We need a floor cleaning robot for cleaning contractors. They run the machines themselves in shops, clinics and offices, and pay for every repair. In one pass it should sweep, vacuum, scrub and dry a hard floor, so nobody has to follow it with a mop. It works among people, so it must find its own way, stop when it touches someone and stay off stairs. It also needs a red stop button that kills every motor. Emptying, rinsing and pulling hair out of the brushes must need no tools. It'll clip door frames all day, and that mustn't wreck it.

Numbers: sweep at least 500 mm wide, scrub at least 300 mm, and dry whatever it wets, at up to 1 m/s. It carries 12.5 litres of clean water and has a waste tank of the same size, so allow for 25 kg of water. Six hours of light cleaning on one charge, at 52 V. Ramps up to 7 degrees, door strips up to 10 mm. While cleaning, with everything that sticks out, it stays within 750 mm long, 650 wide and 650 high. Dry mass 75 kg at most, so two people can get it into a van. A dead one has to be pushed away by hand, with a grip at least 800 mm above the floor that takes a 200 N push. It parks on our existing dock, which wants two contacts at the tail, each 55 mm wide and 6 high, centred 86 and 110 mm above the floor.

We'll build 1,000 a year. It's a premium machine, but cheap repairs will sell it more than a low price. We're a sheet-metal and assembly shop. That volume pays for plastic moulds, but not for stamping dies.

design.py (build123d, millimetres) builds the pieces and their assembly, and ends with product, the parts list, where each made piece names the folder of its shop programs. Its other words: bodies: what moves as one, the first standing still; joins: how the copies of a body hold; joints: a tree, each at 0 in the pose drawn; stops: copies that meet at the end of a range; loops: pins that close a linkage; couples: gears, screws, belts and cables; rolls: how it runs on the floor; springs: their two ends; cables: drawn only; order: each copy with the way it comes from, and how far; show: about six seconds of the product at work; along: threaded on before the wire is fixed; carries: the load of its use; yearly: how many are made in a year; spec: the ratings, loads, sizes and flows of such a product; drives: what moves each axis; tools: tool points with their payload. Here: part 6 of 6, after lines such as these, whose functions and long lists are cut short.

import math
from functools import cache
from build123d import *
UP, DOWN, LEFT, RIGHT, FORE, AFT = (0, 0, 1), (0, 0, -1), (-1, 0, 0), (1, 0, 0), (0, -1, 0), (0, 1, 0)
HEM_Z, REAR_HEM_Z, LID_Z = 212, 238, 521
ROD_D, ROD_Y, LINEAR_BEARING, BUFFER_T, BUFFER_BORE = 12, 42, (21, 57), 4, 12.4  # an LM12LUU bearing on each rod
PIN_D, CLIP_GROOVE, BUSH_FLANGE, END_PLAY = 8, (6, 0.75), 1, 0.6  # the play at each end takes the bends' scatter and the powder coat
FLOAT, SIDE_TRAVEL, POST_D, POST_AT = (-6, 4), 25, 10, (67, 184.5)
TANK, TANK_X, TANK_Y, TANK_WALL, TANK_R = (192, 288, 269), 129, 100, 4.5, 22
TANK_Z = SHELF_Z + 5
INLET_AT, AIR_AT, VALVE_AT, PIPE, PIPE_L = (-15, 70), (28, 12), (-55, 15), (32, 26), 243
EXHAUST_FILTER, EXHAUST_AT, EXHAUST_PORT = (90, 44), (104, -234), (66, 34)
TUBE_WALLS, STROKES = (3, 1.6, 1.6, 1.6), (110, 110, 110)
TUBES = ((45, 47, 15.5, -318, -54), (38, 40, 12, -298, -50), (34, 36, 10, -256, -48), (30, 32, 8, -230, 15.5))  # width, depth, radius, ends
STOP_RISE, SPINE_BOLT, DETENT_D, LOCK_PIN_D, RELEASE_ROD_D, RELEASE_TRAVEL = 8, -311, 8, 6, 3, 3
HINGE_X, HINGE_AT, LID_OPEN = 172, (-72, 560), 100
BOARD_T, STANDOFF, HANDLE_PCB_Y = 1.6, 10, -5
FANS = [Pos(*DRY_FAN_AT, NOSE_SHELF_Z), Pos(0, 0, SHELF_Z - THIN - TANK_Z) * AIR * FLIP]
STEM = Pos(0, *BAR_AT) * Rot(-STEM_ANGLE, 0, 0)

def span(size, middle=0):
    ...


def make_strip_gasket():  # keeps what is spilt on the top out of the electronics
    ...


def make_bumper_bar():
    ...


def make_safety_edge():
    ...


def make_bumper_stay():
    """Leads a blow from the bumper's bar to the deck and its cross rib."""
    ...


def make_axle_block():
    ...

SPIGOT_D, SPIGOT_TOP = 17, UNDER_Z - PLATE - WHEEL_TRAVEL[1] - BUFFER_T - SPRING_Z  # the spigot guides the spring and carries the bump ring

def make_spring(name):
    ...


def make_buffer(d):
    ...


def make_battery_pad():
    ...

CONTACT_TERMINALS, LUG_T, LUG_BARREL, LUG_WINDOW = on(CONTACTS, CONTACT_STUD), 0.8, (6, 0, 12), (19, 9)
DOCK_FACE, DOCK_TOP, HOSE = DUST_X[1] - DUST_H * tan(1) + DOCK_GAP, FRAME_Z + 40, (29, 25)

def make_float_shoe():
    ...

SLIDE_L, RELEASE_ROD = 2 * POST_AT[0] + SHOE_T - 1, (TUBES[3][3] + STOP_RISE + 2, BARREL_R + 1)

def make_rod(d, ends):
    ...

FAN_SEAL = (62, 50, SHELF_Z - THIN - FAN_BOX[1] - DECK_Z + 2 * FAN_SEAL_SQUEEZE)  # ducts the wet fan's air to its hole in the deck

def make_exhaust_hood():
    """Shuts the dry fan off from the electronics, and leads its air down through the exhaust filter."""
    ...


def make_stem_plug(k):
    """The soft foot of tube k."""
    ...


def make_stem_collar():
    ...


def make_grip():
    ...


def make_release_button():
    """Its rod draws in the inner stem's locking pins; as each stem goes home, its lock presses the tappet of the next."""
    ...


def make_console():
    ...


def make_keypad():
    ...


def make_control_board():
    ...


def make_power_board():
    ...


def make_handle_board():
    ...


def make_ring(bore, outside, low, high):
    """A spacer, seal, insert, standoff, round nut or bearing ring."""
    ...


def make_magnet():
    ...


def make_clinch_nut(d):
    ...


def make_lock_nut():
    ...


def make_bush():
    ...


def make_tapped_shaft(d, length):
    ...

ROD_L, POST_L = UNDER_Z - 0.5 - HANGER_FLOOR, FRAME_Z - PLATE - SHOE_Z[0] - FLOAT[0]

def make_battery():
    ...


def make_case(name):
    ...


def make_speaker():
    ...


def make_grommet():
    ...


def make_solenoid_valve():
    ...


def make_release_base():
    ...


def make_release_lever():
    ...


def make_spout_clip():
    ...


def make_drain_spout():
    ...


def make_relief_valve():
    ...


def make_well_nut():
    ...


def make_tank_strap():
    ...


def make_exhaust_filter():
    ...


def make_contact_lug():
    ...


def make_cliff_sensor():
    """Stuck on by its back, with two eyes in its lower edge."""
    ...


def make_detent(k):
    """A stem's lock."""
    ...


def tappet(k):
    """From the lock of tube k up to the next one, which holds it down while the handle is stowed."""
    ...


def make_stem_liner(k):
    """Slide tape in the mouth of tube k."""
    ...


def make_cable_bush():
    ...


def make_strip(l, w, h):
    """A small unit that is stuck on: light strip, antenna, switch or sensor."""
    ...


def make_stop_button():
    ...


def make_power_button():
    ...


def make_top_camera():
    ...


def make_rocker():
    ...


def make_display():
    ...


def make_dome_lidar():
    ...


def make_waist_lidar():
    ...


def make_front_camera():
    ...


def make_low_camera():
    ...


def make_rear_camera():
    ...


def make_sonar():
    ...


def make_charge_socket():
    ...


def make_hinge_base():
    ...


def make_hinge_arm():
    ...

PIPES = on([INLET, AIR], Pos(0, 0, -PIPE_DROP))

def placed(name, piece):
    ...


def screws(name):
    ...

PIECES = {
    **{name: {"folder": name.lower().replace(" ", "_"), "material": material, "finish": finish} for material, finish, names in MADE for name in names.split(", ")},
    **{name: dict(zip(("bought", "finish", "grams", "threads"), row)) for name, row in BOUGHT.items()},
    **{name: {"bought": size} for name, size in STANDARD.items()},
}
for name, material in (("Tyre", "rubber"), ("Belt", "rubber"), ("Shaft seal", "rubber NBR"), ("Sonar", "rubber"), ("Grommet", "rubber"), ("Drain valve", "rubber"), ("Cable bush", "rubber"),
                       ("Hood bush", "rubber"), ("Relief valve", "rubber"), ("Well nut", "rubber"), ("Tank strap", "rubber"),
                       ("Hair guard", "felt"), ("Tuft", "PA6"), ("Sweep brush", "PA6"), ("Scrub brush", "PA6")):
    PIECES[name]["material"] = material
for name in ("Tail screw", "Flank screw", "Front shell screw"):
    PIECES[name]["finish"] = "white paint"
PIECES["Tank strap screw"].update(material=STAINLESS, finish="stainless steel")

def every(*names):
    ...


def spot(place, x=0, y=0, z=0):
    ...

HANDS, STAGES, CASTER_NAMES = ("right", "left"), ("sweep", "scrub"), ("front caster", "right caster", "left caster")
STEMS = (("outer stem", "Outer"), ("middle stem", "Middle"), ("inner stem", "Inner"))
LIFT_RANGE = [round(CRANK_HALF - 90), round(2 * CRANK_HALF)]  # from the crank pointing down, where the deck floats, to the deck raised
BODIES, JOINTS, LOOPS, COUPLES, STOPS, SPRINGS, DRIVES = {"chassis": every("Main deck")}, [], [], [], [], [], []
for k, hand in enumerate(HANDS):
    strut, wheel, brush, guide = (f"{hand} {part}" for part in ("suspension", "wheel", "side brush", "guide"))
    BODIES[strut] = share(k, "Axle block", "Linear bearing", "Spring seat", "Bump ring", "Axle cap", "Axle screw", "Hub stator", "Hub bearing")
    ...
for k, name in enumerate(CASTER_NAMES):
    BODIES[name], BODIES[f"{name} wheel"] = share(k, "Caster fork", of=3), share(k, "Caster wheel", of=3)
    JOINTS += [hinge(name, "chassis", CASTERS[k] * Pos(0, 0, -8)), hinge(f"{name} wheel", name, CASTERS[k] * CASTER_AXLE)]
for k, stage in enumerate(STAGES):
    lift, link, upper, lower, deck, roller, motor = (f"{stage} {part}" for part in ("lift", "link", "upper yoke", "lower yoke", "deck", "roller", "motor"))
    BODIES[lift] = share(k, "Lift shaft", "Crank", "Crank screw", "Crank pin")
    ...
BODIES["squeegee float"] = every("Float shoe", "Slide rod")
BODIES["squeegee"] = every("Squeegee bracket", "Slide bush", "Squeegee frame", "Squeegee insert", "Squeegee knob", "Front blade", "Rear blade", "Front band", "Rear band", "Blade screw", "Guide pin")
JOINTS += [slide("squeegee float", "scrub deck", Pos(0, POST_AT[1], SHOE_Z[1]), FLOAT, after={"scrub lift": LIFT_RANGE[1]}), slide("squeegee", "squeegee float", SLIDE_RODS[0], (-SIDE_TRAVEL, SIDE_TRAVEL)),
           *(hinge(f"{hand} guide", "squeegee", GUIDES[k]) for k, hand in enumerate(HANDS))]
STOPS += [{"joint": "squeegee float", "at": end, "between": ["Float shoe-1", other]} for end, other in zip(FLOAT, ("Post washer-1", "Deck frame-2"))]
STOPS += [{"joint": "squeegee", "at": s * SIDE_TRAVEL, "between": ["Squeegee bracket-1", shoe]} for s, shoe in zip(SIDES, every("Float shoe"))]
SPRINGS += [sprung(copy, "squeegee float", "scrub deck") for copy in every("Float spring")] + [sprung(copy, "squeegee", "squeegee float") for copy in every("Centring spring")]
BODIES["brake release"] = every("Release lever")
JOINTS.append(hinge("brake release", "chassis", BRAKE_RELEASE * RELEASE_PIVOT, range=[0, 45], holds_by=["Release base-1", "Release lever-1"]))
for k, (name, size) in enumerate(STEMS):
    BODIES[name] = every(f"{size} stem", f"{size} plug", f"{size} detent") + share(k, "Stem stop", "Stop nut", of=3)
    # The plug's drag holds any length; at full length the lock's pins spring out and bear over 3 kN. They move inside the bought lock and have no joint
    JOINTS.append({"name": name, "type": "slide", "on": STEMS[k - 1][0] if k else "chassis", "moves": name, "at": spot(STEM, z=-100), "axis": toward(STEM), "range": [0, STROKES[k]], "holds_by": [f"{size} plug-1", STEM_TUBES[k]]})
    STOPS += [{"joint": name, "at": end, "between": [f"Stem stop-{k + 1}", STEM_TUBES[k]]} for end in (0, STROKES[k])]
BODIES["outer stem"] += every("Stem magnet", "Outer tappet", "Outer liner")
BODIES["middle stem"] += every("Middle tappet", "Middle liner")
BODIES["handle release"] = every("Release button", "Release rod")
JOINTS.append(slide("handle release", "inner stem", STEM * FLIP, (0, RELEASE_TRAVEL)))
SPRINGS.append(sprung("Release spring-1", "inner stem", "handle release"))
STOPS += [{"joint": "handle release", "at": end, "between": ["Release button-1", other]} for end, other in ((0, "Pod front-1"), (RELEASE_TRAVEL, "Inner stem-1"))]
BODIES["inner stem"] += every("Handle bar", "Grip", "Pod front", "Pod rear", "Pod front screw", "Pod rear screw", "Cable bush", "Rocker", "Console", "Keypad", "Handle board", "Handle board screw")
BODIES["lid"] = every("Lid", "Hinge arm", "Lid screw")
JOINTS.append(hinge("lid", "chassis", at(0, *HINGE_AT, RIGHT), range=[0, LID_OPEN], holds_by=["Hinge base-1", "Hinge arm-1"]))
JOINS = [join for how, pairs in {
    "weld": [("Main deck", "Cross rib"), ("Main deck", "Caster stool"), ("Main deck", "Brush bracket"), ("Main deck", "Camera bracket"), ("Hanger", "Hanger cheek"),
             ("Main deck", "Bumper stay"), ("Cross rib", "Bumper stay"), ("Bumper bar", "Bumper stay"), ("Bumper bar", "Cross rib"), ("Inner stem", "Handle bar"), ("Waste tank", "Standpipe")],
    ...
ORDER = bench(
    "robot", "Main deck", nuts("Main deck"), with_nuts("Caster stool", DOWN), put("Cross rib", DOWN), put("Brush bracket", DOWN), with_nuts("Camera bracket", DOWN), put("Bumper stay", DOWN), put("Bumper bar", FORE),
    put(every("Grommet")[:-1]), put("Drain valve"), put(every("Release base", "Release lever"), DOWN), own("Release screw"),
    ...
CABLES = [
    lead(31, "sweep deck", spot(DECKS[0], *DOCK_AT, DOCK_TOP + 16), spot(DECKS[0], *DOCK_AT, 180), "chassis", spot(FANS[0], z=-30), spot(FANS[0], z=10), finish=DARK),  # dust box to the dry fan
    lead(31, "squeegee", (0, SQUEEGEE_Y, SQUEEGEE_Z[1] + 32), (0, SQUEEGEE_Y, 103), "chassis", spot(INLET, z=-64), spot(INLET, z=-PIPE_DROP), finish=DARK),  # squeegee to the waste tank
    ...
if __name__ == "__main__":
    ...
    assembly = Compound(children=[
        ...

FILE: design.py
        *placed("Grommet", make_grommet()),  # Grommet
        *placed("Speaker", make_speaker()),  # Speaker
        *placed("Battery", make_battery()),  # Battery
        *placed("Battery pad", make_battery_pad()),  # Battery pad
        *placed("Control board", make_control_board()),  # Control board
        *placed("Power board", make_power_board()),  # Power board
        *placed("Standoff", make_ring(3, 4.2, 0, STANDOFF)),  # Standoff
        *placed("Outer plug", make_stem_plug(1)),  # Outer plug
        *placed("Middle plug", make_stem_plug(2)),  # Middle plug
        *placed("Inner plug", make_stem_plug(3)),  # Inner plug
        *placed("Outer detent", make_detent(1)),  # Outer detent
        *placed("Middle detent", make_detent(2)),  # Middle detent
        *placed("Inner detent", make_detent(3)),  # Inner detent
        *placed("Cable bush", make_cable_bush()),  # Cable bush
        *placed("Stem collar", make_stem_collar()),  # Stem collar
        *placed("Stem switch", make_strip(12, 24, 6)),  # Stem switch
        *placed("Stem magnet", make_magnet()),  # Stem magnet
        *placed("Spine spacer", make_ring(5.3, 10, -TUBES[0][0], 0)),  # Spine spacer
        *placed("Spine nut", make_lock_nut()),  # Spine nut
        *placed("Grip", make_grip()),  # Grip
        *placed("Rocker", make_rocker()),  # Rocker
        *placed("Console", make_console()),  # Console
        *placed("Keypad", make_keypad()),  # Keypad
        *placed("Handle board", make_handle_board()),  # Handle board
        *placed("Hinge base", make_hinge_base()),  # Hinge base
        *placed("Hinge arm", make_hinge_arm()),  # Hinge arm
        *placed("Stop button", make_stop_button()),  # Stop button
        *placed("Top camera", make_top_camera()),  # Top camera
        *placed("Power button", make_power_button()),  # Power button
        *placed("Panel nut", make_ring(22, 28, -4, 0)),  # Panel nut
        *placed("Display", make_display()),  # Display
        *placed("Dome lidar", make_dome_lidar()),  # Dome lidar
        *placed("Waist lidar", make_waist_lidar()),  # Waist lidar
        *placed("Front camera", make_front_camera()),  # Front camera
        *placed("Low camera", make_low_camera()),  # Low camera
        *placed("Rear camera", make_rear_camera()),  # Rear camera
        *placed("Sonar", make_sonar()),  # Sonar
        *placed("Dock sensor", make_strip(38, 44, 8)),  # Dock sensor
        *placed("Charge socket", make_charge_socket()),  # Charge socket
        *placed("Safety edge", make_safety_edge()),  # Safety edge
        *placed("Waist light", make_strip(180, 10, 2.5)),  # Waist light
        *placed("Tail light", make_strip(340, 10, 2.5)),  # Tail light
        *placed("Antenna", make_strip(14, 70, 1.5)),  # Antenna
        *placed("Axle block", make_axle_block()),  # Axle block
        *placed("Linear bearing", make_ring(ROD_D + 0.04, LINEAR_BEARING[0], 0, LINEAR_BEARING[1])),  # Linear bearing
        *placed("Guide rod", make_tapped_shaft(ROD_D, ROD_L)),  # Guide rod
        *placed("Bump ring", make_buffer(SPIGOT_D)),  # Bump ring
        *placed("Release base", make_release_base()),  # Release base
        *placed("Release lever", make_release_lever()),  # Release lever
        *placed("Bumper bar", make_bumper_bar()),  # Bumper bar
        *placed("Bumper stay", make_bumper_stay()),  # Bumper stay
        *placed("Cliff sensor", make_cliff_sensor()),  # Cliff sensor
        *placed("Float post", make_tapped_shaft(POST_D, POST_L)),  # Float post
        *placed("Post washer", make_ring(6.4, 12, 0, 1.6)),  # Post washer
        *placed("Float shoe", make_float_shoe()),  # Float shoe
        *placed("Float spring", make_spring("Float spring")),  # Float spring
        *placed("Slide rod", make_rod(PIN_D, span(SLIDE_L))),  # Slide rod
        *placed("Slide bush", make_bush()),  # Slide bush
        *placed("Centring spring", make_spring("Centring spring")),  # Centring spring
        *placed("Strip gasket", make_strip_gasket()),  # Strip gasket
        *placed("Contact lug", make_contact_lug()),  # Contact lug
        *placed("Lug washer", make_ring(3.2, 6, 0, LUG_T)),  # Lug washer
        *placed("Well nut", make_well_nut()),  # Well nut
        *placed("Tank strap", make_tank_strap()),  # Tank strap
        *placed("Relief valve", make_relief_valve()),  # Relief valve
        *placed("Solenoid valve", make_solenoid_valve()),  # Solenoid valve
        *placed("Spout clip", make_spout_clip()),  # Spout clip
        *placed("Drain spout", make_drain_spout()),  # Drain spout
        *placed("Exhaust hood", make_exhaust_hood()),  # Exhaust hood
        *placed("Exhaust filter", make_exhaust_filter()),  # Exhaust filter
        *placed("Hood bush", make_cable_bush()),  # Hood bush
        *placed("Fan seal", make_ring(FAN_SEAL[1], FAN_SEAL[0], 0, FAN_SEAL[2])),  # Fan seal
        *placed("Brake resistor", make_case("Brake resistor")),  # Brake resistor
        *placed("Safety relay", make_case("Safety relay")),  # Safety relay
        *placed("Release button", make_release_button()),  # Release button
        *placed("Release rod", make_rod(RELEASE_ROD_D, RELEASE_ROD)),  # Release rod
        *placed("Release spring", make_spring("Release spring")),  # Release spring
        *placed("Outer tappet", make_rod(RELEASE_ROD_D, tappet(1))),  # Outer tappet
        *placed("Middle tappet", make_rod(RELEASE_ROD_D, tappet(2))),  # Middle tappet
        *placed("Sleeve liner", make_stem_liner(0)),  # Sleeve liner
        *placed("Outer liner", make_stem_liner(1)),  # Outer liner
        *placed("Middle liner", make_stem_liner(2)),  # Middle liner
        *placed("Caster nut", make_clinch_nut(6)),  # Caster nut
        *placed("Hanger nut", make_clinch_nut(6)),  # Hanger nut
        *placed("Tower nut", make_clinch_nut(5)),  # Tower nut
        *placed("Thumb nut", make_clinch_nut(4)),  # Thumb nut
        *placed("Skirt nut", make_clinch_nut(4)),  # Skirt nut
        *placed("Foot nut", make_clinch_nut(5)),  # Foot nut
        *placed("Shelf nut", make_clinch_nut(4)),  # Shelf nut
        *placed("Bulkhead nut", make_clinch_nut(4)),  # Bulkhead nut
        *placed("Front spine nut", make_clinch_nut(5)),  # Front spine nut
        *placed("Rear spine nut", make_clinch_nut(5)),  # Rear spine nut
        *placed("Rear frame nut", make_clinch_nut(4)),  # Rear frame nut
        *placed("Tail nut", make_clinch_nut(4)),  # Tail nut
        *placed("Nose shelf nut", make_clinch_nut(4)),  # Nose shelf nut
        *placed("Low camera nut", make_clinch_nut(3)),  # Low camera nut
        *placed("Carrier nut", make_clinch_nut(3)),  # Carrier nut
        *placed("Stop nut", make_clinch_nut(3)),  # Stop nut
        *screws("Caster screw"),  # Caster screw
        *screws("Axle screw"),  # Axle screw
        *screws("Hanger screw"),  # Hanger screw
        *screws("Strap screw"),  # Strap screw
        *screws("Tower screw"),  # Tower screw
        *screws("Lift motor screw"),  # Lift motor screw
        *screws("Crank screw"),  # Crank screw
        *screws("Brush motor screw"),  # Brush motor screw
        *screws("Brush screw"),  # Brush screw
        *screws("Hood screw"),  # Hood screw
        *screws("Housing screw"),  # Housing screw
        *screws("Roller motor screw"),  # Roller motor screw
        *screws("Motor pulley screw"),  # Motor pulley screw
        *screws("Roller pulley screw"),  # Roller pulley screw
        *screws("Cover screw"),  # Cover screw
        *screws("Flap screw"),  # Flap screw
        *screws("Dock screw"),  # Dock screw
        *screws("Saddle screw"),  # Saddle screw
        *screws("Blade screw"),  # Blade screw
        *screws("Waist screw"),  # Waist screw
        *screws("Waist lidar screw"),  # Waist lidar screw
        *screws("Skirt screw"),  # Skirt screw
        *screws("Bulkhead screw"),  # Bulkhead screw
        *screws("Rear frame screw"),  # Rear frame screw
        *screws("Shelf screw"),  # Shelf screw
        *screws("Nose shelf screw"),  # Nose shelf screw
        *screws("Lidar arm screw"),  # Lidar arm screw
        *screws("Dome screw"),  # Dome screw
        *screws("Front camera screw"),  # Front camera screw
        *screws("Low camera screw"),  # Low camera screw
        *screws("Rear camera screw"),  # Rear camera screw
        *screws("Fan screw"),  # Fan screw
        *screws("Deck unit screw"),  # Deck unit screw
        *screws("Brush drive screw"),  # Brush drive screw
        *screws("Computer screw"),  # Computer screw
        *screws("Board screw"),  # Board screw
        *screws("Front shell screw"),  # Front shell screw
        *screws("Side screw"),  # Side screw
        *screws("Tail screw"),  # Tail screw
        *screws("Panel bracket screw"),  # Panel bracket screw
        *screws("Strip screw"),  # Strip screw
        *screws("Hinge screw"),  # Hinge screw
        *screws("Lid screw"),  # Lid screw
        *screws("Tray screw"),  # Tray screw
        *screws("Spine screw"),  # Spine screw
        *screws("Spine bolt"),  # Spine bolt
        *screws("Stem stop"),  # Stem stop
        *screws("Pod front screw"),  # Pod front screw
        *screws("Pod rear screw"),  # Pod rear screw
        *screws("Handle board screw"),  # Handle board screw
        *screws("Carrier screw"),  # Carrier screw
        *screws("Insulator screw"),  # Insulator screw
        *screws("Contact screw"),  # Contact screw
        *screws("Port screw"),  # Port screw
        *screws("Rod screw"),  # Rod screw
        *screws("Post screw"),  # Post screw
        *screws("Release screw"),  # Release screw
        *screws("Exhaust hood screw"),  # Exhaust hood screw
        *screws("Exhaust filter screw"),  # Exhaust filter screw
        *screws("Clip screw"),  # Clip screw
        *screws("Tank strap screw"),  # Tank strap screw
        *screws("Flank screw"),  # Flank screw

        *screws("Lug screw"),  # Lug screw
    ])

product = {
    "name": "Pro R floor cleaning robot",
    "yearly": 1000,
    "pieces": PIECES,
    "bodies": BODIES,
    "joins": JOINS,
    "joints": JOINTS,
    "stops": STOPS,
    "loops": LOOPS,
    "couples": COUPLES,
    "springs": SPRINGS,
    "drives": DRIVES,
    "rolls": {"along": list(FORE), "wheels": [[f"{hand} wheel", f"Tyre-{k + 1}"] for k, hand in enumerate(HANDS)] + [[f"{name} wheel", f"Caster wheel-{k + 1}"] for k, name in enumerate(CASTER_NAMES)]},
    "tools": [{"on": "Tank tray-1", "at": [0, TANK_Y, TANK_Z + TANK[2] / 2], "payload_kg": 25}],
    "carries": [{"on": every("Clean tank", "Waste tank"), "newtons": 245}],
    "cables": CABLES,
    "order": ORDER,
    "show": [
        {"move": {"roll": 400, "right side brush": 720, "left side brush": -720, "sweep roller": -1080, "scrub roller": 1080}, "seconds": 2.5, "steady": True},
        {"move": {"squeegee": SIDE_TRAVEL}, "seconds": 0.5},
        {"move": {"sweep lift": LIFT_RANGE[1], "scrub lift": LIFT_RANGE[1], "squeegee": 0}, "seconds": 1},
        {"move": {"lid": LID_OPEN, "squeegee float": FLOAT[0]}, "seconds": 1},
        {"move": {"lid": 0, **{name: stroke for (name, _), stroke in zip(STEMS, STROKES)}}, "seconds": 1.5},
    ],
    "spec": {"size": [None, None, 585], "grams": 61000, "volts": 52, "run_hours": 6,
             "flows": [{"of": "water", "in": spot(PIPES[0], z=2), "out": spot(PIPES[0], z=PIPE_L - 2), "bore": HOSE[1]},  # from the squeegee's hose into the waste tank
                       {"of": "air", "in": spot(FANS[0], z=-15), "out": [*EXHAUST_AT, HEM_Z + 1], "bore": 3}],  # through the dry fan and the exhaust filter, whose pleats are the narrowest place
             "loads": [{"on": "Handle bar-1", "newtons": 200, "way": list(FORE), "at": spot(STEM)}, {"in": "Waste tank-1", "bar": 0.24}]},
}
